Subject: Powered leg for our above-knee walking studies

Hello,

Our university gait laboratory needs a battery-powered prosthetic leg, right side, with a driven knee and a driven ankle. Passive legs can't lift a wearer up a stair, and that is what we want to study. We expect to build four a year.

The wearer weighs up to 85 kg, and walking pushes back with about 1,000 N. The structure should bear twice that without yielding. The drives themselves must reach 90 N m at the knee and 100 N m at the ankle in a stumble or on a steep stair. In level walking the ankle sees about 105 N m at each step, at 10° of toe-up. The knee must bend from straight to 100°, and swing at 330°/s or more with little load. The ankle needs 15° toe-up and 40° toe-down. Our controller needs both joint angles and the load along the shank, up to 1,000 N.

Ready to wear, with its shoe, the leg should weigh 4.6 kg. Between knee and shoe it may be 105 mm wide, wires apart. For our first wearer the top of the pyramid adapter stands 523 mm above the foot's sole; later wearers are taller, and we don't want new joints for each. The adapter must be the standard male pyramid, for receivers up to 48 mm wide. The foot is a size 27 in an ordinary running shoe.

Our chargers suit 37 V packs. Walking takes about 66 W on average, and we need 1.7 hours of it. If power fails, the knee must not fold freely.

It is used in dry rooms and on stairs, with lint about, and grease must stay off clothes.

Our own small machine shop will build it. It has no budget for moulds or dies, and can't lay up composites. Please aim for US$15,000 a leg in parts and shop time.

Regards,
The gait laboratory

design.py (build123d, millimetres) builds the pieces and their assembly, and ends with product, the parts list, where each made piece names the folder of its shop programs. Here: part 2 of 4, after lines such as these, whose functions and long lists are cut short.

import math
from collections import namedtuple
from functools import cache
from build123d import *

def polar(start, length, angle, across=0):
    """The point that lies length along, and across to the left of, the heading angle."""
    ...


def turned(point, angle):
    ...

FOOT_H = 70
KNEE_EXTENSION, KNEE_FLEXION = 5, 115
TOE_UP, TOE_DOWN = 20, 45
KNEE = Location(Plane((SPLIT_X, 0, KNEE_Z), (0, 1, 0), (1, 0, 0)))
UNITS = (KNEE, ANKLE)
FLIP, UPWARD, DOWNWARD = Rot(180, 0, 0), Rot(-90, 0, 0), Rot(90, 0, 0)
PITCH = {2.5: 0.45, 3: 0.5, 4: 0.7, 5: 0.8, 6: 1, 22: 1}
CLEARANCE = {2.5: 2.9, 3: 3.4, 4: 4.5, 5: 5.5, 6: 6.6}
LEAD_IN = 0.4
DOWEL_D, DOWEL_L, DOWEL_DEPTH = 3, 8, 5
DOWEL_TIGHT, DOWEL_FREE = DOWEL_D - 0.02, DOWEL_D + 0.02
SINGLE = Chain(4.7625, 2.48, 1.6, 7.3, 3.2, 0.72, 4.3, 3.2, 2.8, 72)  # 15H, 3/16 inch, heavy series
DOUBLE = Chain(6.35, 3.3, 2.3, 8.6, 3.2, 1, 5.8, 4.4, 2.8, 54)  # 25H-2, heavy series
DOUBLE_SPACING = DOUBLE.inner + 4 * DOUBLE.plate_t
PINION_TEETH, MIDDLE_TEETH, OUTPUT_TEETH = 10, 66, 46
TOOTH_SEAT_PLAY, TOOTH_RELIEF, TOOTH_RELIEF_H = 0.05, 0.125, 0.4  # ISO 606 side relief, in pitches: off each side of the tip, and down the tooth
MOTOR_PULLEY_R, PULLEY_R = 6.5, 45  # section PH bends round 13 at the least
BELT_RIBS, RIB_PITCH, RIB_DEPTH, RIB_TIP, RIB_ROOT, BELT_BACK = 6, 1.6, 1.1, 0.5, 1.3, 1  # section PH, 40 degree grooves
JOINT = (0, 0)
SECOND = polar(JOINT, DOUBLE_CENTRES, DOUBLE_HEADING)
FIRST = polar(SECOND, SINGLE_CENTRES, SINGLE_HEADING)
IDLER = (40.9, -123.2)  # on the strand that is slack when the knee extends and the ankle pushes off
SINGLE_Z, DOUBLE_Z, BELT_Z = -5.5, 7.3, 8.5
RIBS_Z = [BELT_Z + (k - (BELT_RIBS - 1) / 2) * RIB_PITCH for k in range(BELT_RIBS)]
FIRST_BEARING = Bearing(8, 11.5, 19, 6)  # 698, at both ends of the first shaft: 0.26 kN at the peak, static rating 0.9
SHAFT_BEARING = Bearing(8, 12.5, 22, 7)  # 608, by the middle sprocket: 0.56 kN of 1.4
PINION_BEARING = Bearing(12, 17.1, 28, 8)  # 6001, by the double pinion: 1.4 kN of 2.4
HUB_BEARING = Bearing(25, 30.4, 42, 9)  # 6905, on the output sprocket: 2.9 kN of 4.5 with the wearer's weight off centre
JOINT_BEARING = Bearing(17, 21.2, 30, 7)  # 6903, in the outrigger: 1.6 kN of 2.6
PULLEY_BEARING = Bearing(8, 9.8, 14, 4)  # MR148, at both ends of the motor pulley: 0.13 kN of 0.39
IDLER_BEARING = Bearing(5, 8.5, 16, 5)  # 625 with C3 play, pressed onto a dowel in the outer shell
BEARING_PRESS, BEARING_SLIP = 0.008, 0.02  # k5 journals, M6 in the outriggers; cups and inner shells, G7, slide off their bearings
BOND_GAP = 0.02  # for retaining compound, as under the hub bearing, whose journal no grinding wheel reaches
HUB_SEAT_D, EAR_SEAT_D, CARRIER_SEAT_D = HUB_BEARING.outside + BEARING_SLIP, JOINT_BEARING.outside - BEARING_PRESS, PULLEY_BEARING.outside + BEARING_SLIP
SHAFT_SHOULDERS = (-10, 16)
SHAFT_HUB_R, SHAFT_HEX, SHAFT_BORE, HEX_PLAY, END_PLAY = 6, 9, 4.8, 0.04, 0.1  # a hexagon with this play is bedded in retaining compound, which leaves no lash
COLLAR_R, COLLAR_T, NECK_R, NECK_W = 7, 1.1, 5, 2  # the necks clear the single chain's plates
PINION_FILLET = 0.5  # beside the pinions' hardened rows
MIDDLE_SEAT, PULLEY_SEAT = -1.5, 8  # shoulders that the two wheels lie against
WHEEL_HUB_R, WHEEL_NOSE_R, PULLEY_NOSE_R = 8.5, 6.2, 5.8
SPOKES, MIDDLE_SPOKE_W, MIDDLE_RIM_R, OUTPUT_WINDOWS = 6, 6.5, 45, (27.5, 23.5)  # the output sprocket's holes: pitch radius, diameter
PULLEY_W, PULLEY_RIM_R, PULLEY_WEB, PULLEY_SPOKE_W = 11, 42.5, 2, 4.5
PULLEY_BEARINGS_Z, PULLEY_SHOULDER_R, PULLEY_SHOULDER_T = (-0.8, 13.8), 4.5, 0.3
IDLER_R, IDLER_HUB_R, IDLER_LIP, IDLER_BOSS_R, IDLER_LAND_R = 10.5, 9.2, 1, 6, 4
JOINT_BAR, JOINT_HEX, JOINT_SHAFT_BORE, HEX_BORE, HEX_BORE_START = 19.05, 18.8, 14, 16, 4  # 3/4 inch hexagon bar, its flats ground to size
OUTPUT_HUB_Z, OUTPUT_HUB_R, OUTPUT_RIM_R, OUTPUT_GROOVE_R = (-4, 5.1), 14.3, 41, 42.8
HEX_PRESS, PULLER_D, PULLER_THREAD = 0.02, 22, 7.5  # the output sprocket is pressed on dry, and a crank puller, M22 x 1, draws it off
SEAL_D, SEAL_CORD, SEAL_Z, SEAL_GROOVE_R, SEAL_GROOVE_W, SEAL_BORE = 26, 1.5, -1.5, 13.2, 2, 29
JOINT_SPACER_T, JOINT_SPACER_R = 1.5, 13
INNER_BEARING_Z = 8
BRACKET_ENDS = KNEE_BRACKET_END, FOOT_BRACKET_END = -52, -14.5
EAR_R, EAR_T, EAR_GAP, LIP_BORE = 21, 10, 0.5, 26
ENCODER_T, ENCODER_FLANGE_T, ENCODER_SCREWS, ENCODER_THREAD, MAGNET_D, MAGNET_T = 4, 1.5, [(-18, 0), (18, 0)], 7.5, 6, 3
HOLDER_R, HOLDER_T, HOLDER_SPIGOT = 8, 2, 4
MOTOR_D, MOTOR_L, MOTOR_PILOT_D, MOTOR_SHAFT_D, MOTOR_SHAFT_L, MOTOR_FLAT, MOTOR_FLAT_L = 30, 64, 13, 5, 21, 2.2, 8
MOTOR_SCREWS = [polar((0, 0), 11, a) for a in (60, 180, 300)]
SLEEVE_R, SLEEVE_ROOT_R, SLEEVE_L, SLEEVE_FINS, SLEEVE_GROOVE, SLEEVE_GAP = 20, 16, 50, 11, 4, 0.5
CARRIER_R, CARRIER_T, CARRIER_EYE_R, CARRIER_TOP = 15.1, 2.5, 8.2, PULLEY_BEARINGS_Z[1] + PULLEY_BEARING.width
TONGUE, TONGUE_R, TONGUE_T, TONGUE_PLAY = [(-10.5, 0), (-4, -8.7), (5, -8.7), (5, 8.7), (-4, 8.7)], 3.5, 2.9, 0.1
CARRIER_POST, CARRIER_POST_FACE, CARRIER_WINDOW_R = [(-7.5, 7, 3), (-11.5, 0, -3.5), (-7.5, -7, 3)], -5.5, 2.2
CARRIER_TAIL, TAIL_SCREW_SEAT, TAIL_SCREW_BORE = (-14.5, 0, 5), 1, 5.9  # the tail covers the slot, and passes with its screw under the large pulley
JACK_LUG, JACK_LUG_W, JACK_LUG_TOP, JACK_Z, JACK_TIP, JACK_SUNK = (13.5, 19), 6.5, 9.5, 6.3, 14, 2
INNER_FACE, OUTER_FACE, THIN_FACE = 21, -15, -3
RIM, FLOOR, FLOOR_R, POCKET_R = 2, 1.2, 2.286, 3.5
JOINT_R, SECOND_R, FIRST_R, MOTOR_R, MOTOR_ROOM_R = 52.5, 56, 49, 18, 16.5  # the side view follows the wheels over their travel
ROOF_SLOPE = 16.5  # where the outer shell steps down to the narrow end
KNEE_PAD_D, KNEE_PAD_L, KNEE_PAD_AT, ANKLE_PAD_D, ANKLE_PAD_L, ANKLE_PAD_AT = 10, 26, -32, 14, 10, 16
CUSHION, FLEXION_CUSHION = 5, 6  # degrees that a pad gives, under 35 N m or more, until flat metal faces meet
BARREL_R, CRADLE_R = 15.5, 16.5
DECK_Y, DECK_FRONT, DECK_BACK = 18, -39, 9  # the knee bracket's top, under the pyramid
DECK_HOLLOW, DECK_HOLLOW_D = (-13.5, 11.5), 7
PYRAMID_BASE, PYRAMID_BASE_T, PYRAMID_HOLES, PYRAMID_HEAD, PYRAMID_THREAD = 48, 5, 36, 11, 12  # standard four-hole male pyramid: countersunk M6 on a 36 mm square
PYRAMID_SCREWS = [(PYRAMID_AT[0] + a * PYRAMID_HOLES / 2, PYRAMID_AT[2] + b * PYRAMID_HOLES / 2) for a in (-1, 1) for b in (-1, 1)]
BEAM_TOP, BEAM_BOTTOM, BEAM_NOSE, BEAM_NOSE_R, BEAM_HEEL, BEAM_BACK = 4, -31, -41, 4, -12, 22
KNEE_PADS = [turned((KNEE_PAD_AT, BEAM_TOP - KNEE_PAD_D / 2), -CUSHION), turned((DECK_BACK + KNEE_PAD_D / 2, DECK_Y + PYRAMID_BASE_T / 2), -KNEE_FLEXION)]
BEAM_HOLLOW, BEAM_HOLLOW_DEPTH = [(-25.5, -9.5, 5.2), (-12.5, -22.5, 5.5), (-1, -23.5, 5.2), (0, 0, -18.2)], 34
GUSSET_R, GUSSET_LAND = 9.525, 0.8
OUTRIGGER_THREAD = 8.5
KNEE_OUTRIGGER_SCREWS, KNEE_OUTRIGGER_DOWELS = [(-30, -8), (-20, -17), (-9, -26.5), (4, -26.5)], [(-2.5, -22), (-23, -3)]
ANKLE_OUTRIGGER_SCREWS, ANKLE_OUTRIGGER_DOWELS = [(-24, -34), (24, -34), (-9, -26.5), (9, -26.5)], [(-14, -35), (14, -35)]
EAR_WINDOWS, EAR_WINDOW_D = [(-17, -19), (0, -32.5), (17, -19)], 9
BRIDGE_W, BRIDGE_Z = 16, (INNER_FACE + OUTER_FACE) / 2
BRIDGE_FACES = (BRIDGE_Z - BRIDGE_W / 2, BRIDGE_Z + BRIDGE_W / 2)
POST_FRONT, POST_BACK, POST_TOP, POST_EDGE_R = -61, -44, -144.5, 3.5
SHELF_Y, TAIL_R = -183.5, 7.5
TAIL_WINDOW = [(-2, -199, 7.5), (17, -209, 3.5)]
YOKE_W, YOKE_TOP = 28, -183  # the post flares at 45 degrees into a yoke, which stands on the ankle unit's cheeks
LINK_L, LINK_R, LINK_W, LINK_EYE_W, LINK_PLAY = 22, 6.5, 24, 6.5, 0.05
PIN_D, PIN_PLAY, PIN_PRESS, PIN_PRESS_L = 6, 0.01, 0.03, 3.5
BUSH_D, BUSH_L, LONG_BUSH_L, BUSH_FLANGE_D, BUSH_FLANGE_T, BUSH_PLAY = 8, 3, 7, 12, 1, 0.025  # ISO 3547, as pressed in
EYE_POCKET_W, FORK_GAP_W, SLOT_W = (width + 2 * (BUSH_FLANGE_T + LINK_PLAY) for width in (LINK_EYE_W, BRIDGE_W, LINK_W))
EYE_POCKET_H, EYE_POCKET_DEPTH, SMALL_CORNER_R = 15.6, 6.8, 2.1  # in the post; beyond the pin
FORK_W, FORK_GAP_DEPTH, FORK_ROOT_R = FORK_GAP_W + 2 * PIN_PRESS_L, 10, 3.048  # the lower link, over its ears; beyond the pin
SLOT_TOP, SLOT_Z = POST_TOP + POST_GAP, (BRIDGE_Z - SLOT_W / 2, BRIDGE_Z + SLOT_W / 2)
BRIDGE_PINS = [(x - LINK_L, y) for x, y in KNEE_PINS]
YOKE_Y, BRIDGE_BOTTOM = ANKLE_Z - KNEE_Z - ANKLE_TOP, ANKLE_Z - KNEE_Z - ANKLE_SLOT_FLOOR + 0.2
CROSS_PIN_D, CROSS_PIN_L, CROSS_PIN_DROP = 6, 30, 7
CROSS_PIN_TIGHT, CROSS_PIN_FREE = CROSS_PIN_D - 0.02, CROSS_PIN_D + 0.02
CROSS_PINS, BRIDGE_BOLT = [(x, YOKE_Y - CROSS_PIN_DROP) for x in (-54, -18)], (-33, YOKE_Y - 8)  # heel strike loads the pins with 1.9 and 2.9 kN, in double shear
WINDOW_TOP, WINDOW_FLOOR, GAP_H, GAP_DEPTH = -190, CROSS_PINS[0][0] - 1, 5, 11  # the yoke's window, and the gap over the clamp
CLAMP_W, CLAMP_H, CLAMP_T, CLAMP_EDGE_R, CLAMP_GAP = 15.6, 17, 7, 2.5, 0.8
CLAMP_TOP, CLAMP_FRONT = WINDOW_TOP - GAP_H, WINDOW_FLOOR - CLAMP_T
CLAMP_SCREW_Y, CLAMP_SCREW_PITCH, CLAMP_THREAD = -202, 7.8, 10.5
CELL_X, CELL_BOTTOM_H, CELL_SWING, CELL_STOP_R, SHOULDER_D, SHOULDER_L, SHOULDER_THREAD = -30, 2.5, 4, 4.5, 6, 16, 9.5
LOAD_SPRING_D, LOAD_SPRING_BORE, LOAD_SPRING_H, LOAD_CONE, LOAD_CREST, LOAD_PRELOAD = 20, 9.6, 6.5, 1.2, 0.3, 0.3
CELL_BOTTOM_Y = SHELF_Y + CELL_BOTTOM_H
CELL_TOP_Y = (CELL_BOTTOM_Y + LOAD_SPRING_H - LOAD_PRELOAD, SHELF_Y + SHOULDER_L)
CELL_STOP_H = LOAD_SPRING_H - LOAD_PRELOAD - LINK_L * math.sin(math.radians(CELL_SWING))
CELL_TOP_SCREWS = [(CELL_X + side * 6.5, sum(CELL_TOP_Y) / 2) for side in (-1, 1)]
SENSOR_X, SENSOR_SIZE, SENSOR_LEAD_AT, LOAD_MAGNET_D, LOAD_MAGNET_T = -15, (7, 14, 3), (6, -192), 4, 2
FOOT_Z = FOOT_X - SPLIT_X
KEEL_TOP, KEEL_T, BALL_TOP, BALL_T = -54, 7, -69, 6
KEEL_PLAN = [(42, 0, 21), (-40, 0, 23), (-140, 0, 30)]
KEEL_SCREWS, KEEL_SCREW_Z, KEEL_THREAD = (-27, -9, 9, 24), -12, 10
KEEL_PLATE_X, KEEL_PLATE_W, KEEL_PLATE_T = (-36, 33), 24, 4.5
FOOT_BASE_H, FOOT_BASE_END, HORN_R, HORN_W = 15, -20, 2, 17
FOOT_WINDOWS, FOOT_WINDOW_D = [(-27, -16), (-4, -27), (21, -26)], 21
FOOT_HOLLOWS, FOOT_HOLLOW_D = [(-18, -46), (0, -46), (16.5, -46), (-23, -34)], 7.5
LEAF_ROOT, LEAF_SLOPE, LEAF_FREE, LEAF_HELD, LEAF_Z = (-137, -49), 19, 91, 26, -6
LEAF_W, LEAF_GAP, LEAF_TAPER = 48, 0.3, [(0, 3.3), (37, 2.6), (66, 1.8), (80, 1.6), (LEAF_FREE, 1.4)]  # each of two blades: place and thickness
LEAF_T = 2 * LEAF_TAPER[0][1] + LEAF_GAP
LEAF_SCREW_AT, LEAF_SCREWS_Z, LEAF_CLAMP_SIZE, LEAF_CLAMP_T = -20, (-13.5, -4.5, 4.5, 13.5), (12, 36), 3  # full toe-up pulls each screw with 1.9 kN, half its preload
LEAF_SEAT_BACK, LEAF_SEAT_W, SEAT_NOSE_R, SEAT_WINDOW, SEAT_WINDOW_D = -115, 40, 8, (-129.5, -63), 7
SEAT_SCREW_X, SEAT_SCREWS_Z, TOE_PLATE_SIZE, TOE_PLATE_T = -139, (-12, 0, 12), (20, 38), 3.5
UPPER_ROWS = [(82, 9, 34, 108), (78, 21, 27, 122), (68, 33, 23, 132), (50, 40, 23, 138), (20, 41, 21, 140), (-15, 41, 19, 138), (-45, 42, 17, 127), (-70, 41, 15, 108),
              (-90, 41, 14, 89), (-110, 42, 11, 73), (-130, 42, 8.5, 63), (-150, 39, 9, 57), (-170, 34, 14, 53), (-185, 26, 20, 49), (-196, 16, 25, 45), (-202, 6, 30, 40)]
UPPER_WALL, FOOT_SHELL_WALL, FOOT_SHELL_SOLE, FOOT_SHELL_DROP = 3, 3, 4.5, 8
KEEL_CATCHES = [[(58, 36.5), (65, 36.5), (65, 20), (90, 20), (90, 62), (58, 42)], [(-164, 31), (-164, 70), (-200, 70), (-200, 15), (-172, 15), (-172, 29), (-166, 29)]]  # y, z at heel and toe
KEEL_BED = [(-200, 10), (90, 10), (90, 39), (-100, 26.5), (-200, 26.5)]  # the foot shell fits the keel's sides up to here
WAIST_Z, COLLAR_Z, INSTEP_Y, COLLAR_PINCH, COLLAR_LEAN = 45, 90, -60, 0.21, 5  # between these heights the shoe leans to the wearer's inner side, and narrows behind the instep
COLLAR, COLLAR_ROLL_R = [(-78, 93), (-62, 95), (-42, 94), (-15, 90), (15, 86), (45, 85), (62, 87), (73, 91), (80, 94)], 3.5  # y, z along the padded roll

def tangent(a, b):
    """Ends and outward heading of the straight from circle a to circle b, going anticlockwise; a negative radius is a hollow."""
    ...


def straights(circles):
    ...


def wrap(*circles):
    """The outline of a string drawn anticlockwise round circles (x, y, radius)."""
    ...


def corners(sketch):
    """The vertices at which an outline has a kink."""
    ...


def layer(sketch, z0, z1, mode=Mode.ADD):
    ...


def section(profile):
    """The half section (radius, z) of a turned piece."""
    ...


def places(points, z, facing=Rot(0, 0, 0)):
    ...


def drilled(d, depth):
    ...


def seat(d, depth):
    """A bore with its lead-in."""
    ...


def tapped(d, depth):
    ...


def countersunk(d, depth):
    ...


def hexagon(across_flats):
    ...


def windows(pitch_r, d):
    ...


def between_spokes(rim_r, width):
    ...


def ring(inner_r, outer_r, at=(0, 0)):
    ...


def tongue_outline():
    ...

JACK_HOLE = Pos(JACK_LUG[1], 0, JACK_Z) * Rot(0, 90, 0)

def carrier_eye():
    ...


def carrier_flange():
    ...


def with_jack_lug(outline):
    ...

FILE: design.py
def carrier_window():
    """For the belt, seen from the side."""
    with BuildSketch() as sketch:
        with Locations((CARRIER_POST_FACE, CARRIER_T)):
            RectangleRounded(JACK_LUG[0] - CARRIER_POST_FACE, PULLEY_BEARINGS_Z[1] - CARRIER_T, CARRIER_WINDOW_R, align=Align.MIN)
    return sketch.sketch


def make_motor_carrier():
    """It holds the pulley between two bearings, so that the motor's shaft takes torque alone; its posts stand inside the belt's loop.
    The bearings pilot the motor in one plain bore, so that motor, pulley and bearings draw out together.
    The jack screw draws it along its slot to tension the belt, and the motor's three screws then clamp the shell's wall between it and the motor."""
    with BuildPart() as carrier:
        layer(carrier_eye(), 0, CARRIER_TOP)
        layer(with_jack_lug(carrier_eye()), 0, JACK_LUG_TOP)
        extrude(Plane.XZ * carrier_window(), amount=CARRIER_R, both=True, mode=Mode.SUBTRACT)
        layer(with_jack_lug(carrier_flange()), 0, CARRIER_T)
        layer(tongue_outline(), -TONGUE_T, 0)
        with Locations(Pos(0, 0, -TONGUE_T) * FLIP):
            seat(CARRIER_SEAT_D, CARRIER_TOP + TONGUE_T)
        with Locations(*places(MOTOR_SCREWS, CARRIER_T)):
            drilled(CLEARANCE[3], CARRIER_T + TONGUE_T)
        with Locations((*MOTOR_SCREWS[1], CARRIER_T)):
            drilled(TAIL_SCREW_BORE, CARRIER_T - TAIL_SCREW_SEAT)
        with Locations(JACK_HOLE):
            drilled(3, JACK_LUG[1] - JACK_LUG[0])
    return carrier.part


# ================================================================ sprockets, pulleys and shafts
def pitch_radius(chain, teeth):
    return chain.pitch / 2 / math.sin(math.pi / teeth)


def tip_radius(chain, teeth):
    return round(chain.pitch / 2 * (0.6 + 1 / math.tan(math.pi / teeth)), 1)


def tooth_section(chain, teeth, row):
    """Over the tip of a tooth, whose relieved sides lead the chain's plates in."""
    tip, relief, (z0, z1) = tip_radius(chain, teeth), round(TOOTH_RELIEF * chain.pitch, 1), row
    foot = round(tip - TOOTH_RELIEF_H * chain.pitch, 1)
    return [(foot, z0), (tip, z0 + relief), (tip, z1 - relief), (foot, z1)]


def tooth_gap(chain, teeth):
    """One gap of the ISO 606 form, about +x, running out past the tips."""
    centre, half_angle = (pitch_radius(chain, teeth), 0), 70 - 45 / teeth
    seat_r, flank_r = chain.roller / 2 + TOOTH_SEAT_PLAY, 0.12 * chain.roller * (teeth + 2)
    flank_centre = polar(centre, seat_r + flank_r, 180 - half_angle)
    flank_l = tip_radius(chain, teeth) - centre[0] + 1.2
    flank = [polar(flank_centre, flank_r, math.degrees(k * flank_l / flank_r) - half_angle) for k in (0, 0.5, 1)]
    other = [(x, -y) for x, y in flank]
    with BuildSketch() as sketch:
        with BuildLine():
            ThreePointArc(other[0], (centre[0] - seat_r, 0), flank[0])
            ThreePointArc(*flank)
            Polyline(flank[2], (flank[2][0] + 4, flank[2][1]), (other[2][0] + 4, other[2][1]), other[2])
            ThreePointArc(*other)
        make_face()
    return sketch.sketch


def tooth_gaps(chain, teeth, heading):
    with BuildSketch() as sketch:
        gap = tooth_gap(chain, teeth)
        with PolarLocations(0, teeth, heading):
            add(gap)
    return sketch.sketch


# The pitch circles that each chain runs round: pinion, idler, wheel.
SINGLE_WHEELS = [(*FIRST, pitch_radius(SINGLE, PINION_TEETH)), (*IDLER, -IDLER_R - SINGLE.roller / 2 - TOOTH_SEAT_PLAY), (*SECOND, pitch_radius(SINGLE, MIDDLE_TEETH))]
DOUBLE_WHEELS = [(*SECOND, pitch_radius(DOUBLE, PINION_TEETH)), (*JOINT, pitch_radius(DOUBLE, OUTPUT_TEETH))]


def chain_pins(chain, wheels):
    """The pins of a chain, from where it runs onto its pinion."""
    runs, pins, link = straights(wheels), [], 0
    for wheel, before, after in zip(wheels, [runs[-1], *runs], runs):
        tooth = 2 * math.degrees(math.asin(chain.pitch / 2 / wheel[2]))
        wrapped, free = ((after[2] - before[2]) % 360 - 360 * (wheel[2] < 0)) / tooth, math.dist(*after[:2]) / chain.pitch
        while link < wrapped + free:
            pins.append(polar(wheel, wheel[2], before[2] + min(link, wrapped) * tooth, max(link - wrapped, 0) * chain.pitch))
            link += 1
        link -= wrapped + free
    return pins[:chain.links]


def gap_headings(chain, wheels):
    """Toward a tooth gap of the pinion, and one of the wheel."""
    pins = chain_pins(chain, wheels)
    return [math.degrees(math.atan2(pin[1] - wheel[1], pin[0] - wheel[0])) for pin, wheel in ((pins[0], wheels[0]), (pins[chain.links // 2], wheels[-1]))]


FIRST_GAP, MIDDLE_GAP = gap_headings(SINGLE, SINGLE_WHEELS)
SECOND_GAP, OUTPUT_GAP = gap_headings(DOUBLE, DOUBLE_WHEELS)


def flats(z0, z1):
    """The hexagon on a countershaft that its wheel drives."""
    layer(ring(0, SHAFT_HUB_R + 1) - hexagon(SHAFT_HEX - HEX_PLAY), z0, z1, Mode.SUBTRACT)


DOUBLE_STRANDS = [DOUBLE_Z + side * DOUBLE_SPACING / 2 for side in (-1, 1)]
SINGLE_ROW = (SINGLE_Z - SINGLE.tooth_w / 2, SINGLE_Z + SINGLE.tooth_w / 2)
DOUBLE_ROWS = [(z - DOUBLE.tooth_w / 2, z + DOUBLE.tooth_w / 2) for z in DOUBLE_STRANDS]
NECK = (SINGLE_ROW[1], SINGLE_ROW[1] + NECK_W)
FIRST_BEARINGS, SECOND_BEARINGS = (FIRST_BEARING, FIRST_BEARING), (SHAFT_BEARING, PINION_BEARING)


def journal_radius(bearing):
    return (bearing.bore + BEARING_PRESS) / 2


def shaft_profile(chain, rows, bearings, stock=0):
    """Hollow, for the key that turns its cups. stock: left on the journals for grinding."""
    (low, high), (r0, r1) = SHAFT_SHOULDERS, (journal_radius(bearing) + stock for bearing in bearings)
    start, end, root = low - bearings[0].width, high + bearings[1].width, NECK_R if chain is SINGLE else SHAFT_HUB_R
    teeth = [p for row in rows for p in ((root, row[0]), *tooth_section(chain, PINION_TEETH, row), (root, row[1]))]
    if chain is SINGLE:
        teeth += [(root, NECK[1]), (SHAFT_HUB_R, NECK[1])]
    shoulder = [(SHAFT_HUB_R, high)] if r1 < SHAFT_HUB_R else [(SHAFT_HUB_R, high - COLLAR_T), (COLLAR_R, high - COLLAR_T), (COLLAR_R, high)]
    return [(SHAFT_BORE / 2, start), (r0 - LEAD_IN, start), (r0, start + LEAD_IN), (r0, low), (root, low), *teeth,
            *shoulder, (r1, high), (r1, end - LEAD_IN), (r1 - LEAD_IN, end), (SHAFT_BORE / 2, end)]


def row_corners(shaft, rows):
    """The inside corners beside a pinion's rows."""
    return shaft.edges().filter_by(GeomType.CIRCLE).filter_by_position(Axis.Z, rows[0][0] - 0.1, rows[-1][1] + 0.1).group_by(SortBy.RADIUS)[0]


def make_first_shaft():
    with BuildPart() as shaft:
        revolve(section(shaft_profile(SINGLE, [SINGLE_ROW], FIRST_BEARINGS)), Axis.Z)
        fillet(row_corners(shaft, [SINGLE_ROW]), PINION_FILLET)
        layer(tooth_gaps(SINGLE, PINION_TEETH, FIRST_GAP), *SINGLE_ROW, Mode.SUBTRACT)
        flats(PULLEY_SEAT, SHAFT_SHOULDERS[1])
    return shaft.part


def make_second_shaft():
    with BuildPart() as shaft:
        revolve(section(shaft_profile(DOUBLE, DOUBLE_ROWS, SECOND_BEARINGS)), Axis.Z)
        fillet(row_corners(shaft, DOUBLE_ROWS), PINION_FILLET)
        layer(tooth_gaps(DOUBLE, PINION_TEETH, SECOND_GAP), DOUBLE_ROWS[0][0], DOUBLE_ROWS[1][1], Mode.SUBTRACT)
        flats(SHAFT_SHOULDERS[0], MIDDLE_SEAT)
    return shaft.part


MIDDLE_NOSE = SHAFT_SHOULDERS[0] + END_PLAY
MIDDLE_PROFILE = [(0, MIDDLE_NOSE), (WHEEL_NOSE_R, MIDDLE_NOSE), (WHEEL_HUB_R, MIDDLE_NOSE + 1.5), (WHEEL_HUB_R, SINGLE_ROW[0]),
                  *tooth_section(SINGLE, MIDDLE_TEETH, SINGLE_ROW), (WHEEL_HUB_R, SINGLE_ROW[1]), (WHEEL_HUB_R, MIDDLE_SEAT), (0, MIDDLE_SEAT)]


def make_middle_sprocket():
    """Hard-anodised 7075, like a chainring: 50 teeth share the chain's pull."""
    with BuildPart() as wheel:
        revolve(section(MIDDLE_PROFILE), Axis.Z)
        layer(tooth_gaps(SINGLE, MIDDLE_TEETH, MIDDLE_GAP), *SINGLE_ROW, Mode.SUBTRACT)
        layer(between_spokes(MIDDLE_RIM_R, MIDDLE_SPOKE_W), *SINGLE_ROW, Mode.SUBTRACT)
        layer(hexagon(SHAFT_HEX), MIDDLE_NOSE, MIDDLE_SEAT, Mode.SUBTRACT)
    return wheel.part


IDLER_SEAT_D = IDLER_BEARING.outside - BEARING_PRESS

def idler_profile(stock=0):
    """Its lip lies on the bearing's outer ring. stock: left in the seat for grinding."""
    bore, end, side, lip = IDLER_SEAT_D / 2 - stock, IDLER_BEARING.width / 2, SINGLE.tooth_w / 2, IDLER_BEARING.outside / 2 - IDLER_LIP
    return [(bore + stock + LEAD_IN, -end), (IDLER_HUB_R, -end), (IDLER_HUB_R, -side), (IDLER_R - LEAD_IN, -side), (IDLER_R, LEAD_IN - side), (IDLER_R, side - LEAD_IN), (IDLER_R - LEAD_IN, side),
            (IDLER_HUB_R, side), (IDLER_HUB_R, end + IDLER_LIP), (lip, end + IDLER_LIP), (lip, end), (bore, end), (bore, stock + LEAD_IN - end)]


def make_idler():
    """It wraps the single chain further round its pinion. Its plain, hardened tread runs on the bushes, between the inner plates."""
    with BuildPart() as wheel:
        revolve(section(idler_profile()), Axis.Z)
    return wheel.part


OUTPUT_TIP_R, OUTPUT_JOURNAL_R, OUTPUT_END = tip_radius(DOUBLE, OUTPUT_TEETH), HUB_BEARING.bore / 2 - BOND_GAP, INNER_BEARING_Z + HUB_BEARING.width
OUTPUT_TIPS = [tooth_section(DOUBLE, OUTPUT_TEETH, row) for row in DOUBLE_ROWS]
SEAL_GROOVE = (SEAL_Z - SEAL_GROOVE_W / 2, SEAL_Z + SEAL_GROOVE_W / 2)
OUTPUT_PROFILE = [(0, OUTPUT_HUB_Z[0]), (OUTPUT_HUB_R - LEAD_IN, OUTPUT_HUB_Z[0]), (OUTPUT_HUB_R, OUTPUT_HUB_Z[0] + LEAD_IN),
                  (OUTPUT_HUB_R, SEAL_GROOVE[0]), (SEAL_GROOVE_R, SEAL_GROOVE[0]), (SEAL_GROOVE_R, SEAL_GROOVE[1]), (OUTPUT_HUB_R, SEAL_GROOVE[1]),
                  (OUTPUT_HUB_R, DOUBLE_ROWS[0][0]), *OUTPUT_TIPS[0], (OUTPUT_GROOVE_R, DOUBLE_ROWS[0][1]), (OUTPUT_GROOVE_R, DOUBLE_ROWS[1][0]), *OUTPUT_TIPS[1],
                  (OUTPUT_RIM_R, DOUBLE_ROWS[1][1]), (OUTPUT_RIM_R, OUTPUT_HUB_Z[1]), (OUTPUT_HUB_R, OUTPUT_HUB_Z[1]), (OUTPUT_HUB_R, INNER_BEARING_Z),
                  (OUTPUT_JOURNAL_R, INNER_BEARING_Z), (OUTPUT_JOURNAL_R, OUTPUT_END - LEAD_IN), (OUTPUT_JOURNAL_R - LEAD_IN, OUTPUT_END), (0, OUTPUT_END)]


def make_output_sprocket():
    with BuildPart() as wheel:
        revolve(section(OUTPUT_PROFILE), Axis.Z)
        layer(tooth_gaps(DOUBLE, OUTPUT_TEETH, OUTPUT_GAP), DOUBLE_ROWS[0][0], DOUBLE_ROWS[1][1], Mode.SUBTRACT)
        layer(windows(*OUTPUT_WINDOWS), *OUTPUT_HUB_Z, Mode.SUBTRACT)
        layer(hexagon(JOINT_HEX - HEX_PRESS), OUTPUT_HUB_Z[0], OUTPUT_END, Mode.SUBTRACT)
        with Locations((0, 0, OUTPUT_END)):
            drilled(PULLER_D, PULLER_THREAD)
            drilled(PULLER_D - PITCH[PULLER_D], HUB_BEARING.width)
    return wheel.part


def ribs(r):
    """The grooves of a multi-V pulley of radius r."""
    return [p for z in RIBS_Z for p in ((r, z - RIB_ROOT / 2), (r - RIB_DEPTH, z - RIB_TIP / 2), (r - RIB_DEPTH, z + RIB_TIP / 2), (r, z + RIB_ROOT / 2))]


PULLEY_Z, PULLEY_NOSE = (BELT_Z - PULLEY_W / 2, BELT_Z + PULLEY_W / 2), SHAFT_SHOULDERS[1] - END_PLAY
PULLEY_PROFILE = [(0, PULLEY_SEAT), (PULLEY_RIM_R - 1, PULLEY_SEAT), (PULLEY_RIM_R, PULLEY_SEAT - 1), (PULLEY_RIM_R, PULLEY_Z[0]), (PULLEY_R, PULLEY_Z[0]), *ribs(PULLEY_R),
                  (PULLEY_R, PULLEY_Z[1]), (WHEEL_HUB_R, PULLEY_Z[1]), (PULLEY_NOSE_R, PULLEY_NOSE), (0, PULLEY_NOSE)]


def make_large_pulley():
    with BuildPart() as wheel:
        revolve(section(PULLEY_PROFILE), Axis.Z)
        layer(ring(WHEEL_HUB_R, PULLEY_RIM_R), PULLEY_SEAT + PULLEY_WEB, PULLEY_Z[1], Mode.SUBTRACT)
        layer(between_spokes(PULLEY_RIM_R - 2, PULLEY_SPOKE_W), *PULLEY_Z, Mode.SUBTRACT)
        layer(hexagon(SHAFT_HEX), PULLEY_SEAT, PULLEY_NOSE, Mode.SUBTRACT)
    return wheel.part


MOTOR_PULLEY_BORE, MOTOR_PULLEY_FLAT_Z = MOTOR_SHAFT_D + 0.06, THIN_FACE + MOTOR_SHAFT_L - MOTOR_FLAT_L + 0.5


def motor_pulley_profile(stock=0):
    """Its shoulders touch the inner rings only."""
    r, (low, high) = journal_radius(PULLEY_BEARING) + stock, PULLEY_BEARINGS_Z
    ends = [[(r - LEAD_IN, end), (r, end + way * LEAD_IN), (r, z), (PULLEY_SHOULDER_R, z), (PULLEY_SHOULDER_R, z + way * PULLEY_SHOULDER_T), (MOTOR_PULLEY_R, z + way * PULLEY_SHOULDER_T)]
            for end, z, way in ((low, low + PULLEY_BEARING.width, 1), (CARRIER_TOP, high, -1))]
    return [(0, low), *ends[0], *ribs(MOTOR_PULLEY_R), *ends[1][::-1], (0, CARRIER_TOP)]


def flatted_bore():
    with BuildSketch() as sketch:
        Circle(MOTOR_PULLEY_BORE / 2)
        with Locations((MOTOR_FLAT + (MOTOR_PULLEY_BORE - MOTOR_SHAFT_D) / 2, 0)):
            Rectangle(MOTOR_SHAFT_D, MOTOR_SHAFT_D, align=(Align.MIN, Align.CENTER), mode=Mode.SUBTRACT)
    return sketch.sketch


def make_motor_pulley():
    """The shaft's flat drives it. It is bonded on at the bench, and goes in and out with the motor."""
    with BuildPart() as wheel:
        revolve(section(motor_pulley_profile()), Axis.Z)
        layer(ring(0, MOTOR_PULLEY_BORE / 2), PULLEY_BEARINGS_Z[0], MOTOR_PULLEY_FLAT_Z, Mode.SUBTRACT)
        layer(flatted_bore(), MOTOR_PULLEY_FLAT_Z, CARRIER_TOP, Mode.SUBTRACT)
    return wheel.part


def joint_shaft_ends(bracket_end):
    return bracket_end - JOINT_SPACER_T - JOINT_BEARING.width, INNER_BEARING_Z


def joint_shaft_profile(bracket_end, stock=0):
    """The outrigger's journal and two lead-ins, turned on hexagon bar."""
    (low, high), r, corner, bore = joint_shaft_ends(bracket_end), journal_radius(JOINT_BEARING) + stock, JOINT_BAR / math.sqrt(3) + 0.2, JOINT_SHAFT_BORE / 2
    root = bracket_end + LEAD_IN
    return [(bore, low), (r - LEAD_IN, low), (r, low + LEAD_IN), (r, root), (corner, root + 1), (corner, high - 1), (HEX_BORE / 2 + 1, high),
            (HEX_BORE / 2, high), (HEX_BORE / 2, root + HEX_BORE_START + 2), (bore, root + HEX_BORE_START)]


def joint_shaft(bracket_end):
    with BuildPart() as shaft:
        revolve(section(joint_shaft_profile(bracket_end)), Axis.Z)
        layer(hexagon(JOINT_HEX), *joint_shaft_ends(bracket_end), Mode.INTERSECT)
    return shaft.part


def make_knee_shaft():
    return joint_shaft(KNEE_BRACKET_END)


def make_ankle_shaft():
    return joint_shaft(FOOT_BRACKET_END)


HOLDER_SPIGOT_R = JOINT_SHAFT_BORE / 2 - BOND_GAP
HOLDER_PROFILE = [(0, -HOLDER_SPIGOT), (HOLDER_SPIGOT_R - LEAD_IN, -HOLDER_SPIGOT), (HOLDER_SPIGOT_R, LEAD_IN - HOLDER_SPIGOT), (HOLDER_SPIGOT_R, 0), (HOLDER_R, 0),
                  (HOLDER_R, HOLDER_T - LEAD_IN), (HOLDER_R - LEAD_IN, HOLDER_T), (0, HOLDER_T)]


def make_magnet_holder():
    """Aluminium: it keeps the encoder's magnet 4 from the shaft's steel, and 2 beyond its end."""
    with BuildPart() as holder:
        revolve(section(HOLDER_PROFILE), Axis.Z)
        with Locations((0, 0, HOLDER_T)):
            drilled(MAGNET_D + 0.1, MAGNET_T)
    return holder.part


JOINT_SPACER_PROFILE = [(8.6, 0), (JOINT_SPACER_R, 0), (JOINT_SPACER_R, 1), (11, 1), (10.5, JOINT_SPACER_T), (8.6, JOINT_SPACER_T)]


def make_joint_spacer():
    """Its raised face bears on the inner ring only."""
    with BuildPart() as spacer:
        revolve(section(JOINT_SPACER_PROFILE), Axis.Z)
    return spacer.part


SLEEVE_BORE_R, FIN_PITCH = MOTOR_D / 2 + 0.05, (SLEEVE_L + SLEEVE_GROOVE) / SLEEVE_FINS
SLEEVE_GROOVES = [(k * FIN_PITCH - SLEEVE_GROOVE, k * FIN_PITCH) for k in range(1, SLEEVE_FINS)]
SLEEVE_PROFILE = [(SLEEVE_BORE_R, 0), (SLEEVE_R, 0), *[p for a, b in SLEEVE_GROOVES for p in ((SLEEVE_R, a), (SLEEVE_ROOT_R, a), (SLEEVE_ROOT_R, b), (SLEEVE_R, b))],
                  (SLEEVE_R, SLEEVE_L), (SLEEVE_BORE_R + LEAD_IN, SLEEVE_L), (SLEEVE_BORE_R, SLEEVE_L - LEAD_IN)]


def make_motor_sleeve():
    with BuildPart() as sleeve:
        revolve(section(SLEEVE_PROFILE), Axis.Z)
    return sleeve.part


# ================================================================ outriggers and output brackets
def ear_faces(bracket_end):
    return bracket_end - EAR_GAP - EAR_T, bracket_end - EAR_GAP


ENCODERS = [unit * Pos(0, 0, ear_faces(end)[0]) * FLIP for unit, end in zip(UNITS, BRACKET_ENDS)]


def ear_holes(bracket_end):
    """Bearing seat and encoder mount."""
    outside, face = ear_faces(bracket_end)
    with Locations((0, 0, face)):
        seat(EAR_SEAT_D, face - joint_shaft_ends(bracket_end)[0])
        drilled(LIP_BORE, EAR_T)
    with Locations(*places(ENCODER_SCREWS, outside, FLIP)):
        tapped(2.5, ENCODER_THREAD)


BEAM_CIRCLES = [(BEAM_NOSE, BEAM_TOP - BEAM_NOSE_R, BEAM_NOSE_R), (BEAM_HEEL, BEAM_BOTTOM + 5, 5), (BEAM_BACK - 4, BEAM_BOTTOM + 4, 4)]
GUSSET_START, GUSSET_END, GUSSET_HEADING = tangent(*BEAM_CIRCLES[:2])


def knee_ear_outline():
    return wrap(*BEAM_CIRCLES, (*JOINT, EAR_R))


def gusset_outline():
    """The ear's outline, widened along its slanted side."""
    (nose, heel, back), slant = BEAM_CIRCLES, math.cos(math.radians(GUSSET_HEADING))
    return wrap(nose, (*polar(nose, GUSSET_R, GUSSET_HEADING), nose[2]), (heel[0] + GUSSET_R / slant, *heel[1:]), back, (*JOINT, EAR_R))


def beam_outline(outline):
    """The cradle under the knee bracket; its two upper faces carry the stop pads."""
    stop_face = [turned((DECK_BACK, y), -KNEE_FLEXION - FLEXION_CUSHION) for y in (0, 60)]
    with BuildSketch() as sketch:
        add(outline)
        Polygon((-60, BEAM_TOP), (-CRADLE_R - 4, BEAM_TOP), (3 - CRADLE_R, BEAM_TOP - 6), *stop_face, (60, 40), (-60, 40), align=None, mode=Mode.SUBTRACT)
        Circle(CRADLE_R, mode=Mode.SUBTRACT)
    return sketch.sketch


COVE_Z = OUTER_FACE - GUSSET_LAND - GUSSET_R


def make_knee_outrigger():
    ear = ear_faces(KNEE_BRACKET_END)
    with BuildPart() as outrigger:
        layer(beam_outline(gusset_outline()), COVE_Z, OUTER_FACE)
        with Locations(Pos(*polar(GUSSET_START, GUSSET_R, GUSSET_HEADING), COVE_Z) * Rot(0, 0, GUSSET_HEADING) * UPWARD):
            Cylinder(GUSSET_R, 120, mode=Mode.SUBTRACT)
        layer(beam_outline(knee_ear_outline()), ear[1], OUTER_FACE)
        layer(knee_ear_outline(), *ear)
        ear_holes(KNEE_BRACKET_END)
        with Locations(*places(KNEE_PADS, OUTER_FACE)):
            drilled(KNEE_PAD_D, KNEE_PAD_L)
        layer(wrap(*BEAM_HOLLOW), ear[0], ear[0] + BEAM_HOLLOW_DEPTH, Mode.SUBTRACT)
        with Locations(*places(KNEE_OUTRIGGER_SCREWS, OUTER_FACE)):
            tapped(4, OUTRIGGER_THREAD)
        with Locations(*places(KNEE_OUTRIGGER_DOWELS, OUTER_FACE)):
            drilled(DOWEL_TIGHT, DOWEL_DEPTH)
    return outrigger.part


def ankle_ear_outline():
    return wrap((*JOINT, EAR_R), *[(*p, 6) for p in ANKLE_OUTRIGGER_SCREWS[:2]])


def make_ankle_outrigger():
    with BuildPart() as outrigger:
        layer(ankle_ear_outline(), *ear_faces(FOOT_BRACKET_END))
        ear_holes(FOOT_BRACKET_END)
        with Locations(*places(ANKLE_OUTRIGGER_SCREWS, OUTER_FACE)):
            drilled(4, EAR_T)
        with Locations(*places(ANKLE_OUTRIGGER_DOWELS, OUTER_FACE)):
            drilled(DOWEL_TIGHT, EAR_T)
        with Locations(*places(EAR_WINDOWS, OUTER_FACE)):
            drilled(EAR_WINDOW_D, EAR_T)
    return outrigger.part


def knee_bracket_outline():
    """The nose's underside rises, so that it lies flat on the beam when the pad is squeezed home."""
    tip, root = (turned(p, -KNEE_EXTENSION - CUSHION) for p in ((DECK_FRONT, BEAM_TOP + 2), (0, BEAM_TOP)))
    with BuildSketch() as sketch:
        add(wrap((DECK_BACK, DECK_Y, 0), (tip[0], DECK_Y - 2, 2), (*tip, 2), (*root, 0), (DECK_BACK, root[1], 0)))
        Circle(BARREL_R)
        fillet([v for v in corners(sketch) if v.Y < DECK_Y - 1], 5)
    return sketch.sketch


PYRAMID_TAPS = [Pos(x, DECK_Y, z) * UPWARD for x, z in PYRAMID_SCREWS]


def make_knee_bracket():
    with BuildPart() as bracket:
        layer(knee_bracket_outline(), KNEE_BRACKET_END, OUTPUT_HUB_Z[0])
        layer(hexagon(JOINT_HEX + HEX_PLAY), KNEE_BRACKET_END, OUTPUT_HUB_Z[0], Mode.SUBTRACT)
        with Locations((*DECK_HOLLOW, OUTPUT_HUB_Z[0])):
            drilled(DECK_HOLLOW_D, OUTPUT_HUB_Z[0] - KNEE_BRACKET_END)
        with Locations(*PYRAMID_TAPS):
            drilled(6, PYRAMID_THREAD)
    return bracket.part


def foot_base_outline():
    (x0, x1), top = KEEL_PLATE_X, KEEL_TOP + FOOT_BASE_H
    return wrap((x0 + 3, KEEL_TOP + 3, 3), (x1 - 3, KEEL_TOP + 3, 3), (x1 - 5, top - 3, 3), (x0 + 5, top - 3, 3))


def under_roof(side, swing, depth, along=0):
    """A point of the foot that lies depth under the ankle shell's stop face after that swing; side 1 is the front."""
    return turned(polar(SECOND, SECOND_R + depth, 90 - side * ROOF_SLOPE, -side * (ANKLE_PAD_AT + along)), 180 + side * swing)


ANKLE_SWINGS = ((1, TOE_UP), (-1, TOE_DOWN))
ANKLE_PADS = [under_roof(side, swing, ANKLE_PAD_D / 2) for side, swing in ANKLE_SWINGS]


def foot_bracket_outline():
    """Its two horns carry the stop pads."""
    front, back = ([(*under_roof(side, swing + CUSHION, HORN_R, side * end * HORN_W / 2), HORN_R) for end in (-1, 1)] for side, swing in ANKLE_SWINGS)
    with BuildSketch() as sketch:
        add(wrap((*JOINT, 11), *front, (KEEL_PLATE_X[0] + 3, KEEL_TOP + 3, 3), (KEEL_PLATE_X[1] - 3, KEEL_TOP + 3, 3), *back))
        Circle(BARREL_R)
        fillet(corners(sketch), 7)
    return sketch.sketch


KEEL_TAPS = [Pos(x, KEEL_TOP, KEEL_SCREW_Z) * DOWNWARD for x in KEEL_SCREWS]


def make_foot_bracket():
    with BuildPart() as bracket:
        layer(foot_bracket_outline(), FOOT_BRACKET_END, OUTPUT_HUB_Z[0])
        layer(foot_base_outline(), FOOT_BASE_END, FOOT_BRACKET_END)
        layer(hexagon(JOINT_HEX + HEX_PLAY), FOOT_BRACKET_END, OUTPUT_HUB_Z[0], Mode.SUBTRACT)
        for holes, d in ((FOOT_WINDOWS, FOOT_WINDOW_D), (FOOT_HOLLOWS, FOOT_HOLLOW_D)):
            with Locations(*places(holes, OUTPUT_HUB_Z[0])):
                drilled(d, OUTPUT_HUB_Z[0] - FOOT_BASE_END)
        with Locations(*places(ANKLE_PADS, OUTPUT_HUB_Z[0])):
            drilled(ANKLE_PAD_D, OUTPUT_HUB_Z[0] - FOOT_BRACKET_END)
        with Locations(*KEEL_TAPS):
            tapped(5, KEEL_THREAD)
    return bracket.part


# ================================================================ bridge, clamp and load cell
SHELF = Pos(CELL_X, SHELF_Y, BRIDGE_Z) * UPWARD


def front_view(x):
    """A plane across the leg that looks forward, with its x counted from the bridge's middle."""
    return Plane.ZY.shift_origin((0, 0, BRIDGE_Z)).offset(-x)


def clamp_screws(x):
    return [front_view(x).location * Pos(side * CLAMP_SCREW_PITCH / 2, CLAMP_SCREW_Y) for side in (-1, 1)]


def bridge_outline():
    """A post in front, a foot that carries the load cell, and a tail that slopes down to the lower link. A walking step bends the post's root with 54 MPa."""
    return wrap((POST_FRONT + POST_EDGE_R, POST_TOP - POST_EDGE_R, POST_EDGE_R), (POST_FRONT, BRIDGE_BOTTOM, 0), (-8, BRIDGE_BOTTOM - 10, -10), (*BRIDGE_PINS[1], TAIL_R),
                (-5, SHELF_Y - 10, 10), (POST_BACK + POCKET_R, SHELF_Y + POCKET_R, -POCKET_R), (POST_BACK - 1, POST_TOP - 1, 1))


def yoke_outline(bottom=YOKE_Y, top=YOKE_TOP + POCKET_R):
    """Seen from the front."""
    half = [(YOKE_W / 2, bottom), (YOKE_W / 2, YOKE_TOP - (YOKE_W - BRIDGE_W) / 2), (BRIDGE_W / 2, YOKE_TOP), (BRIDGE_W / 2, top)]
    with BuildSketch() as sketch:
        Polygon(*half, *[(-x, y) for x, y in half[::-1]], align=None)
        fillet([v for v in sketch.vertices() if bottom < v.Y < top], POCKET_R)
    return sketch.sketch


def opening(width, top, height):
    with BuildSketch() as sketch:
        with Locations((0, top - height / 2)):
            RectangleRounded(width, height, SMALL_CORNER_R)
    return sketch.sketch


def yoke_window(height=2 * CLAMP_H):
    return opening(BRIDGE_W + 2 * END_PLAY, WINDOW_TOP, height)


def eye_pocket():
    """For the upper link, seen from behind."""
    return opening(EYE_POCKET_W, BRIDGE_PINS[0][1] + EYE_POCKET_H / 2, EYE_POCKET_H)


EYE_POCKET_FLOOR = BRIDGE_PINS[0][0] - EYE_POCKET_DEPTH
TAIL_SEATS = [Pos(*BRIDGE_PINS[1], BRIDGE_FACES[0]) * FLIP, Pos(*BRIDGE_PINS[1], BRIDGE_FACES[1])]


def make_bridge():
    """Its foot is pinned between the ankle unit's cheeks. The window lays the front pin bare, for the clamp."""
    with BuildPart() as bridge:
        layer(bridge_outline(), *BRIDGE_FACES)
        extrude(front_view(POST_BACK) * yoke_outline(), amount=POST_BACK - POST_FRONT)
        layer(wrap(*TAIL_WINDOW), *BRIDGE_FACES, Mode.SUBTRACT)
        for holes, d in ((BRIDGE_PINS[:1], PIN_D), (CROSS_PINS, CROSS_PIN_FREE)):
            with Locations(*places(holes, BRIDGE_FACES[0], FLIP)):
                seat(d, BRIDGE_W)
        with Locations(*TAIL_SEATS):
            seat(BUSH_D, BRIDGE_W)
        with Locations((*BRIDGE_BOLT, BRIDGE_FACES[1])):
            drilled(4, BRIDGE_W)
        extrude(front_view(POST_FRONT) * yoke_window(), amount=POST_FRONT - WINDOW_FLOOR, mode=Mode.SUBTRACT)
        extrude(front_view(POST_FRONT) * yoke_window(GAP_H), amount=-GAP_DEPTH, mode=Mode.SUBTRACT)
        extrude(front_view(EYE_POCKET_FLOOR) * eye_pocket(), amount=-LINK_L, mode=Mode.SUBTRACT)
        with Locations(*clamp_screws(WINDOW_FLOOR)):
            tapped(4, CLAMP_THREAD)
        with Locations(SHELF):
            tapped(5, SHOULDER_THREAD + 1)
    return bridge.part


def clamp_outline():
    back, bottom, heel, r = WINDOW_FLOOR - CLAMP_GAP, CLAMP_TOP - CLAMP_H, CLAMP_TOP - 3, CLAMP_EDGE_R
    return wrap((CLAMP_FRONT + r, CLAMP_TOP - r, r), (CLAMP_FRONT + r, bottom + r, r), (back, bottom, 0), (back + POCKET_R, heel - r, -POCKET_R), (WINDOW_FLOOR, heel, 0), (WINDOW_FLOOR, CLAMP_TOP, 0))


def make_bridge_clamp():
    """It rests on its heel and stands clear of the bridge below it, so that its two screws squeeze the front cross pin into its seat, with 2.5 kN: the joint has no play."""
    with BuildPart() as clamp:
        layer(clamp_outline(), BRIDGE_Z - CLAMP_W / 2, BRIDGE_Z + CLAMP_W / 2)
        with Locations((*CROSS_PINS[0], BRIDGE_FACES[1])):
            drilled(CROSS_PIN_D, BRIDGE_W)
        with Locations(*clamp_screws(CLAMP_FRONT)):
            drilled(CLEARANCE[4], CLAMP_T)
    return clamp.part


LINK_HOLES = [(0, 0), (-LINK_L, 0)]
LINK_SEATS, FORK_SEATS = ([Pos(*hole, side * width / 2) * facing for side, facing in ((-1, FLIP), (1, Rot(0, 0, 0))) for hole, width in zip(LINK_HOLES, (LINK_W, end_w))]
                          for end_w in (LINK_EYE_W, FORK_W))
FORK_BUSH_SEATS, FORK_PIN_SEATS = FORK_SEATS[::2], FORK_SEATS[1::2]


def link_outline():
    return wrap(*[(*p, LINK_R) for p in LINK_HOLES])


def make_load_link():
    """The upper link. Its barrel lies between the knee unit's cheeks, and its eye inside the bridge."""
    with BuildPart() as link:
        layer(link_outline(), -LINK_EYE_W / 2, LINK_EYE_W / 2)
        layer(Rot(0, 0, 90) * ring(0, LINK_R), -LINK_W / 2, LINK_W / 2)
        for place in LINK_SEATS:
            with Locations(place):
                seat(BUSH_D, LINK_W)
    return link.part


def fork_outline():
    return wrap((*LINK_HOLES[0], LINK_R), (*LINK_HOLES[1], TAIL_R))


def fork_boss():
    return ring(0, TAIL_R, LINK_HOLES[1])


def fork_gap():
    """Seen from above."""
    with BuildSketch() as sketch:
        with Locations(LINK_HOLES[1]):
            with Locations((FORK_GAP_DEPTH, 0)):
                RectangleRounded(LINK_L, FORK_GAP_W, FORK_ROOT_R, align=(Align.MAX, Align.CENTER))
    return sketch.sketch


def make_fork_link():
    """The lower link. Its ears straddle the bridge's tail, and so hold the shank against sideways bending and twist."""
    with BuildPart() as link:
        layer(fork_outline(), -LINK_W / 2, LINK_W / 2)
        layer(fork_boss(), -FORK_W / 2, FORK_W / 2)
        extrude(Plane.XZ * fork_gap(), amount=LINK_L, both=True, mode=Mode.SUBTRACT)
        for seats, d in ((FORK_BUSH_SEATS, BUSH_D), (FORK_PIN_SEATS, PIN_D)):
            with Locations(*seats):
                seat(d, LINK_W)
    return link.part


LONG_PIN_L = INNER_FACE - OUTER_FACE


def link_pin_profile(length, stock=0):
    r, tight, end = (PIN_D - PIN_PLAY) / 2 + stock, (PIN_D + PIN_PRESS) / 2 + stock, length / 2
    return [(0, -end), (tight - LEAD_IN, -end), (tight, LEAD_IN - end), (tight, PIN_PRESS_L - end), (r, PIN_PRESS_L - end), (r, end - LEAD_IN), (r - LEAD_IN, end), (0, end)]


def link_pin(length):
    """It slides through the bushes from the outer side, and its thicker end is pressed in flush."""
    with BuildPart() as pin:
        revolve(section(link_pin_profile(length)), Axis.Z)
    return pin.part


def make_long_link_pin():
    return link_pin(LONG_PIN_L)


def make_short_link_pin():
    return link_pin(BRIDGE_W)


def make_fork_pin():
    return link_pin(FORK_W)


CELL = KNEE * Pos(CELL_X, CELL_BOTTOM_Y, BRIDGE_Z) * UPWARD

CELL_TOP_HOLE, LOAD_MAGNET_HOLE = Pos(CELL_X, CELL_TOP_Y[0], BRIDGE_Z) * DOWNWARD, Pos(SENSOR_X, CELL_TOP_Y[0], BRIDGE_Z) * DOWNWARD


def cell_top_outline():
    """Its back slopes with the housing's wall."""
    (low, high), front = CELL_TOP_Y, CELL_TOP_SCREWS[0][0] - 3.5
    return wrap((front, high - 1, 1), (front, low + 1, 1), (SENSOR_X + 2.5, low + 1, 1), (SENSOR_X - 2.5, high - 1, 1))


def make_load_cell_top():
    with BuildPart() as top:
        layer(cell_top_outline(), *SLOT_Z)
        with Locations(*places(CELL_TOP_SCREWS, SLOT_Z[1])):
            drilled(4, SLOT_W)
        with Locations(CELL_TOP_HOLE):
            drilled(CLEARANCE[6], SHOULDER_L)
        with Locations(LOAD_MAGNET_HOLE):
            drilled(LOAD_MAGNET_D + 0.1, LOAD_MAGNET_T)
    return top.part


def cell_bottom_outline():
    x, y = SENSOR_X - CELL_X + SENSOR_SIZE[0] / 2, SENSOR_SIZE[1] / 2
    return wrap((0, 0, LOAD_SPRING_D / 2), (x, -y, 1), (x, y, 1))


def make_load_cell_bottom():
    """Its boss centres the spring and stops the cell's top at about 1300 N, with the magnet still 1.7 off the sensor."""
    with BuildPart() as bottom:
        layer(cell_bottom_outline(), -CELL_BOTTOM_H, 0)
        layer(ring(0, CELL_STOP_R), 0, CELL_STOP_H)
        with Locations((0, 0, CELL_STOP_H)):
            drilled(SHOULDER_D + 0.1, CELL_STOP_H + CELL_BOTTOM_H)
    return bottom.part


LOAD_SPRING_PROFILE = [(LOAD_SPRING_BORE / 2, 0), (LOAD_SPRING_D / 2, 0), (LOAD_SPRING_D / 2, LOAD_SPRING_H - LOAD_CONE),
                       (LOAD_SPRING_BORE / 2 + LOAD_CREST, LOAD_SPRING_H), (LOAD_SPRING_BORE / 2, LOAD_SPRING_H)]


def make_load_spring():
    """Polyurethane, 85 Shore A. Its cone makes it soft at first: the preload is 40 N, 100 N move it by 0.2 and 1000 N by 1.2."""
    with BuildPart() as spring:
        revolve(section(LOAD_SPRING_PROFILE), Axis.Z)
    return spring.part


# ================================================================ foot
def on_leaf(along, below=0):
    return polar(LEAF_ROOT, along, LEAF_SLOPE, -below)


LEAF_CLAMP = Pos(*on_leaf(LEAF_SCREW_AT)) * Rot(0, 0, LEAF_SLOPE) * UPWARD
LEAF_HOLES = [LEAF_CLAMP * Pos(0, z) for z in LEAF_SCREWS_Z]
SEAT_HOLES = [Pos(SEAT_SCREW_X, BALL_TOP, z) * DOWNWARD for z in SEAT_SCREWS_Z]


def leaf_seat_outline():
    """The leaf bends over its rounded nose."""
    nose, front = on_leaf(0, LEAF_T + SEAT_NOSE_R), on_leaf(-LEAF_HELD, LEAF_T)
    return wrap((*nose, SEAT_NOSE_R), (*front, 0), (front[0], BALL_TOP, 0), (LEAF_SEAT_BACK, BALL_TOP + 2, 2))


def make_leaf_seat():
    with BuildPart() as wedge:
        layer(leaf_seat_outline(), -LEAF_SEAT_W / 2, LEAF_SEAT_W / 2)
        for holes, d in ((LEAF_HOLES, 4), (SEAT_HOLES, 5)):
            with Locations(*holes):
                drilled(d, LEAF_HELD)
        with Locations((*SEAT_WINDOW, LEAF_SEAT_W / 2)):
            drilled(SEAT_WINDOW_D, LEAF_SEAT_W)
    return wedge.part


def plate_outline(size):
    with BuildSketch() as sketch:
        RectangleRounded(*size, 4)
    return sketch.sketch


def make_leaf_clamp():
    with BuildPart() as plate:
        layer(plate_outline(LEAF_CLAMP_SIZE), 0, LEAF_CLAMP_T)
        with Locations(*[(0, z, LEAF_CLAMP_T) for z in LEAF_SCREWS_Z]):
            drilled(CLEARANCE[4], LEAF_CLAMP_T)
    return plate.part


def make_toe_plate():
    """Under the keel, it spreads the pull of the leaf's seat over the laminate."""
    with BuildPart() as plate:
        layer(plate_outline(TOE_PLATE_SIZE), 0, TOE_PLATE_T)
        with Locations(*[(0, z, TOE_PLATE_T) for z in SEAT_SCREWS_Z]):
            countersunk(5, TOE_PLATE_T)
    return plate.part


def keel_plate_outline():
    with BuildSketch() as sketch:
        with Locations((sum(KEEL_PLATE_X) / 2, 0)):
            RectangleRounded(KEEL_PLATE_X[1] - KEEL_PLATE_X[0], KEEL_PLATE_W, 6)
    return sketch.sketch


def make_keel_plate():
    with BuildPart() as plate:
        layer(keel_plate_outline(), 0, KEEL_PLATE_T)
        with Locations(*[(x, 0, KEEL_PLATE_T) for x in KEEL_SCREWS]):
            countersunk(5, KEEL_PLATE_T)
    return plate.part


def make_foot_leaf():
    """Two tapered blades, bonded to a packer at the root; the upper one slides on a PTFE pad at the tip of the lower. They give 6 N m a degree to 10 degrees, and 80 N m at the stop.
    The fibres are strained by 0.42% in a walking step, 0.74% at the stop and 0.85% with its pad squeezed home; the root's plies shear with 36 MPa."""
    with BuildPart() as leaf:
        with BuildSketch():
            underside = [on_leaf(along, 2 * t + LEAF_GAP) for along, t in LEAF_TAPER]
            Polygon(on_leaf(-LEAF_HELD), on_leaf(-LEAF_HELD, LEAF_T), *underside, on_leaf(LEAF_FREE), align=None)
            gap = [[on_leaf(along, t + below) for along, t in LEAF_TAPER[:-1]] for below in (LEAF_GAP, 0)]
            Polygon(*gap[0], *gap[1][::-1], align=None, mode=Mode.SUBTRACT)
        extrude(amount=LEAF_W / 2, both=True)
        with Locations(*LEAF_HOLES):
            drilled(CLEARANCE[4], LEAF_T)
    return leaf.part


def keel_plan():
    with BuildSketch() as sketch:
        add(wrap(*KEEL_PLAN[:2]))
        add(wrap(*KEEL_PLAN[1:]))
    return sketch.sketch


def make_keel():
    arch, ball, heel = KEEL_TOP - KEEL_T, BALL_TOP - BALL_T, FOOT_SHELL_SOLE - FOOT_H
    side_view = wrap((34, KEEL_TOP - 17, 17), (-38, KEEL_TOP - 37, 37), (-112, BALL_TOP + 40, -40), (-159, BALL_TOP + 30, -30), (-172, ball + 8.5, 0), (-172, ball + 5, 0),
                     (-159, ball + 15, 15), (-112, ball + 46, 46), (-38, arch - 30, -30), (34, arch - 10, -10), (54, heel + 14, 14), (65, heel + 2, 0), (65, heel + 6, 0), (56, heel + 15, -10))
    with BuildPart() as keel:
        layer(side_view, -40, 40)
        with BuildSketch(Plane.XZ):
            add(keel_plan())
        extrude(amount=100, mode=Mode.INTERSECT)
        with Locations(*[Pos(x, KEEL_TOP, KEEL_SCREW_Z - FOOT_Z) * UPWARD for x in KEEL_SCREWS]):
            drilled(CLEARANCE[5], KEEL_T)
        with Locations(*[Pos(0, 0, LEAF_Z - FOOT_Z) * hole * FLIP for hole in SEAT_HOLES]):
            drilled(CLEARANCE[5], BALL_T)
    return keel.part


# ================================================================ foot shell and shoe
UPPER_FULLNESS, SOLE_FULLNESS, WIDEST, PANEL_DEPTH = (2.5, 6), (3.5, 2.7), 0.28, 1.2


def lasted(x, y, z):
    """Where x lies once the shoe is drawn in round the ankle."""
    rise, behind = max(0, (z - WAIST_Z) / (COLLAR_Z - WAIST_Z)) ** 1.3, min(1, max(0, 1 - y / INSTEP_Y))
    return x * (1 - COLLAR_PINCH * rise * behind) + COLLAR_LEAN * rise


def last(rows, fullness, wall=0, sole=0):
    """A smooth body through rows, wall inside their sides and top and sole above their bottom."""
    heel, toe = rows[0][0], rows[-1][0]
    with BuildPart() as body:
        for y, half, bottom, top in rows:
            shrink = min(1, 0.5 * (top - bottom) / (wall + sole + 1))
            mid = bottom + sole * shrink + WIDEST * (top - bottom - (wall + sole) * shrink)
            points = []
            for k in range(24):
                c, s = polar((0, 0), 1, 15 * k - 90)
                n, high = (fullness[0], top - wall * shrink - mid) if s > 0 else (fullness[1], mid - bottom - sole * shrink)
                reach = (abs(c) ** n + abs(s) ** n) ** (-1 / n)
                z = mid + high * reach * s
                points.append((lasted((half - wall * shrink) * reach * c, y, z), z))
            inward = max(0, 1 - (y - toe) / 50) - max(0, 1 - (heel - y) / 40)
            with BuildSketch(Plane.XZ.offset(-y - wall * inward)):
                with BuildLine():
                    add(Edge.make_spline(points, periodic=True, parameters=list(range(25))))
                make_face()
        loft()
    return body.part


def collar_cut(drop):
    """All that lies above the shoe's opening."""
    line = [(y, z - drop) for y, z in COLLAR]
    with BuildSketch(Plane.YZ) as sketch:
        with BuildLine():
            Spline(*line)
            Polyline(line[-1], (95, line[-1][1]), (95, 160), (line[0][0] - 65, 160), line[0])
        make_face()
    return sketch.sketch


def foot_form():
    with BuildPart() as form:
        add(last(UPPER_ROWS, UPPER_FULLNESS, UPPER_WALL, UPPER_WALL))
        extrude(collar_cut(FOOT_SHELL_DROP), amount=60, both=True, mode=Mode.SUBTRACT)
    return form.part


def make_foot_shell():
    """The keel's toe goes into a pocket, and its heel snaps under a lip."""
    with BuildPart() as cheeks:
        with BuildSketch(Plane.YZ):
            Polygon(*KEEL_BED, align=None)
        extrude(amount=60, both=True)
        layer(Rot(0, 0, 90) * keel_plan(), 0, FOOT_H, Mode.SUBTRACT)
    with BuildPart() as hollow:
        add(last(UPPER_ROWS, UPPER_FULLNESS, UPPER_WALL + FOOT_SHELL_WALL, UPPER_WALL + FOOT_SHELL_SOLE))
        with BuildSketch(Plane.YZ):
            for catch in KEEL_CATCHES:
                Polygon(*catch, align=None)
        extrude(amount=60, both=True, mode=Mode.SUBTRACT)
        add(cheeks.part, mode=Mode.SUBTRACT)
    with BuildPart() as shell:
        add(foot_form())
        add(hollow.part, mode=Mode.SUBTRACT)
    return shell.part


def collar_roll():
    wall = last(UPPER_ROWS, UPPER_FULLNESS, UPPER_WALL / 2, UPPER_WALL)
    outer, inner = zip(*[sorted((hit[0] for hit in wall.find_intersection_points(Axis((0, y, z), (1, 0, 0)))), key=lambda p: p.X) for y, z in COLLAR])
    with BuildPart() as roll:
        with BuildLine():
            path = Spline(*outer, *inner[::-1])
        with BuildSketch(Plane(path @ 0, z_dir=path % 0)):
            Circle(COLLAR_ROLL_R)
        sweep(path=path, binormal=Pos(0, 0, 10) * path)
        fillet(roll.faces().filter_by(GeomType.PLANE).edges(), COLLAR_ROLL_R - 1.5)
    return roll.part
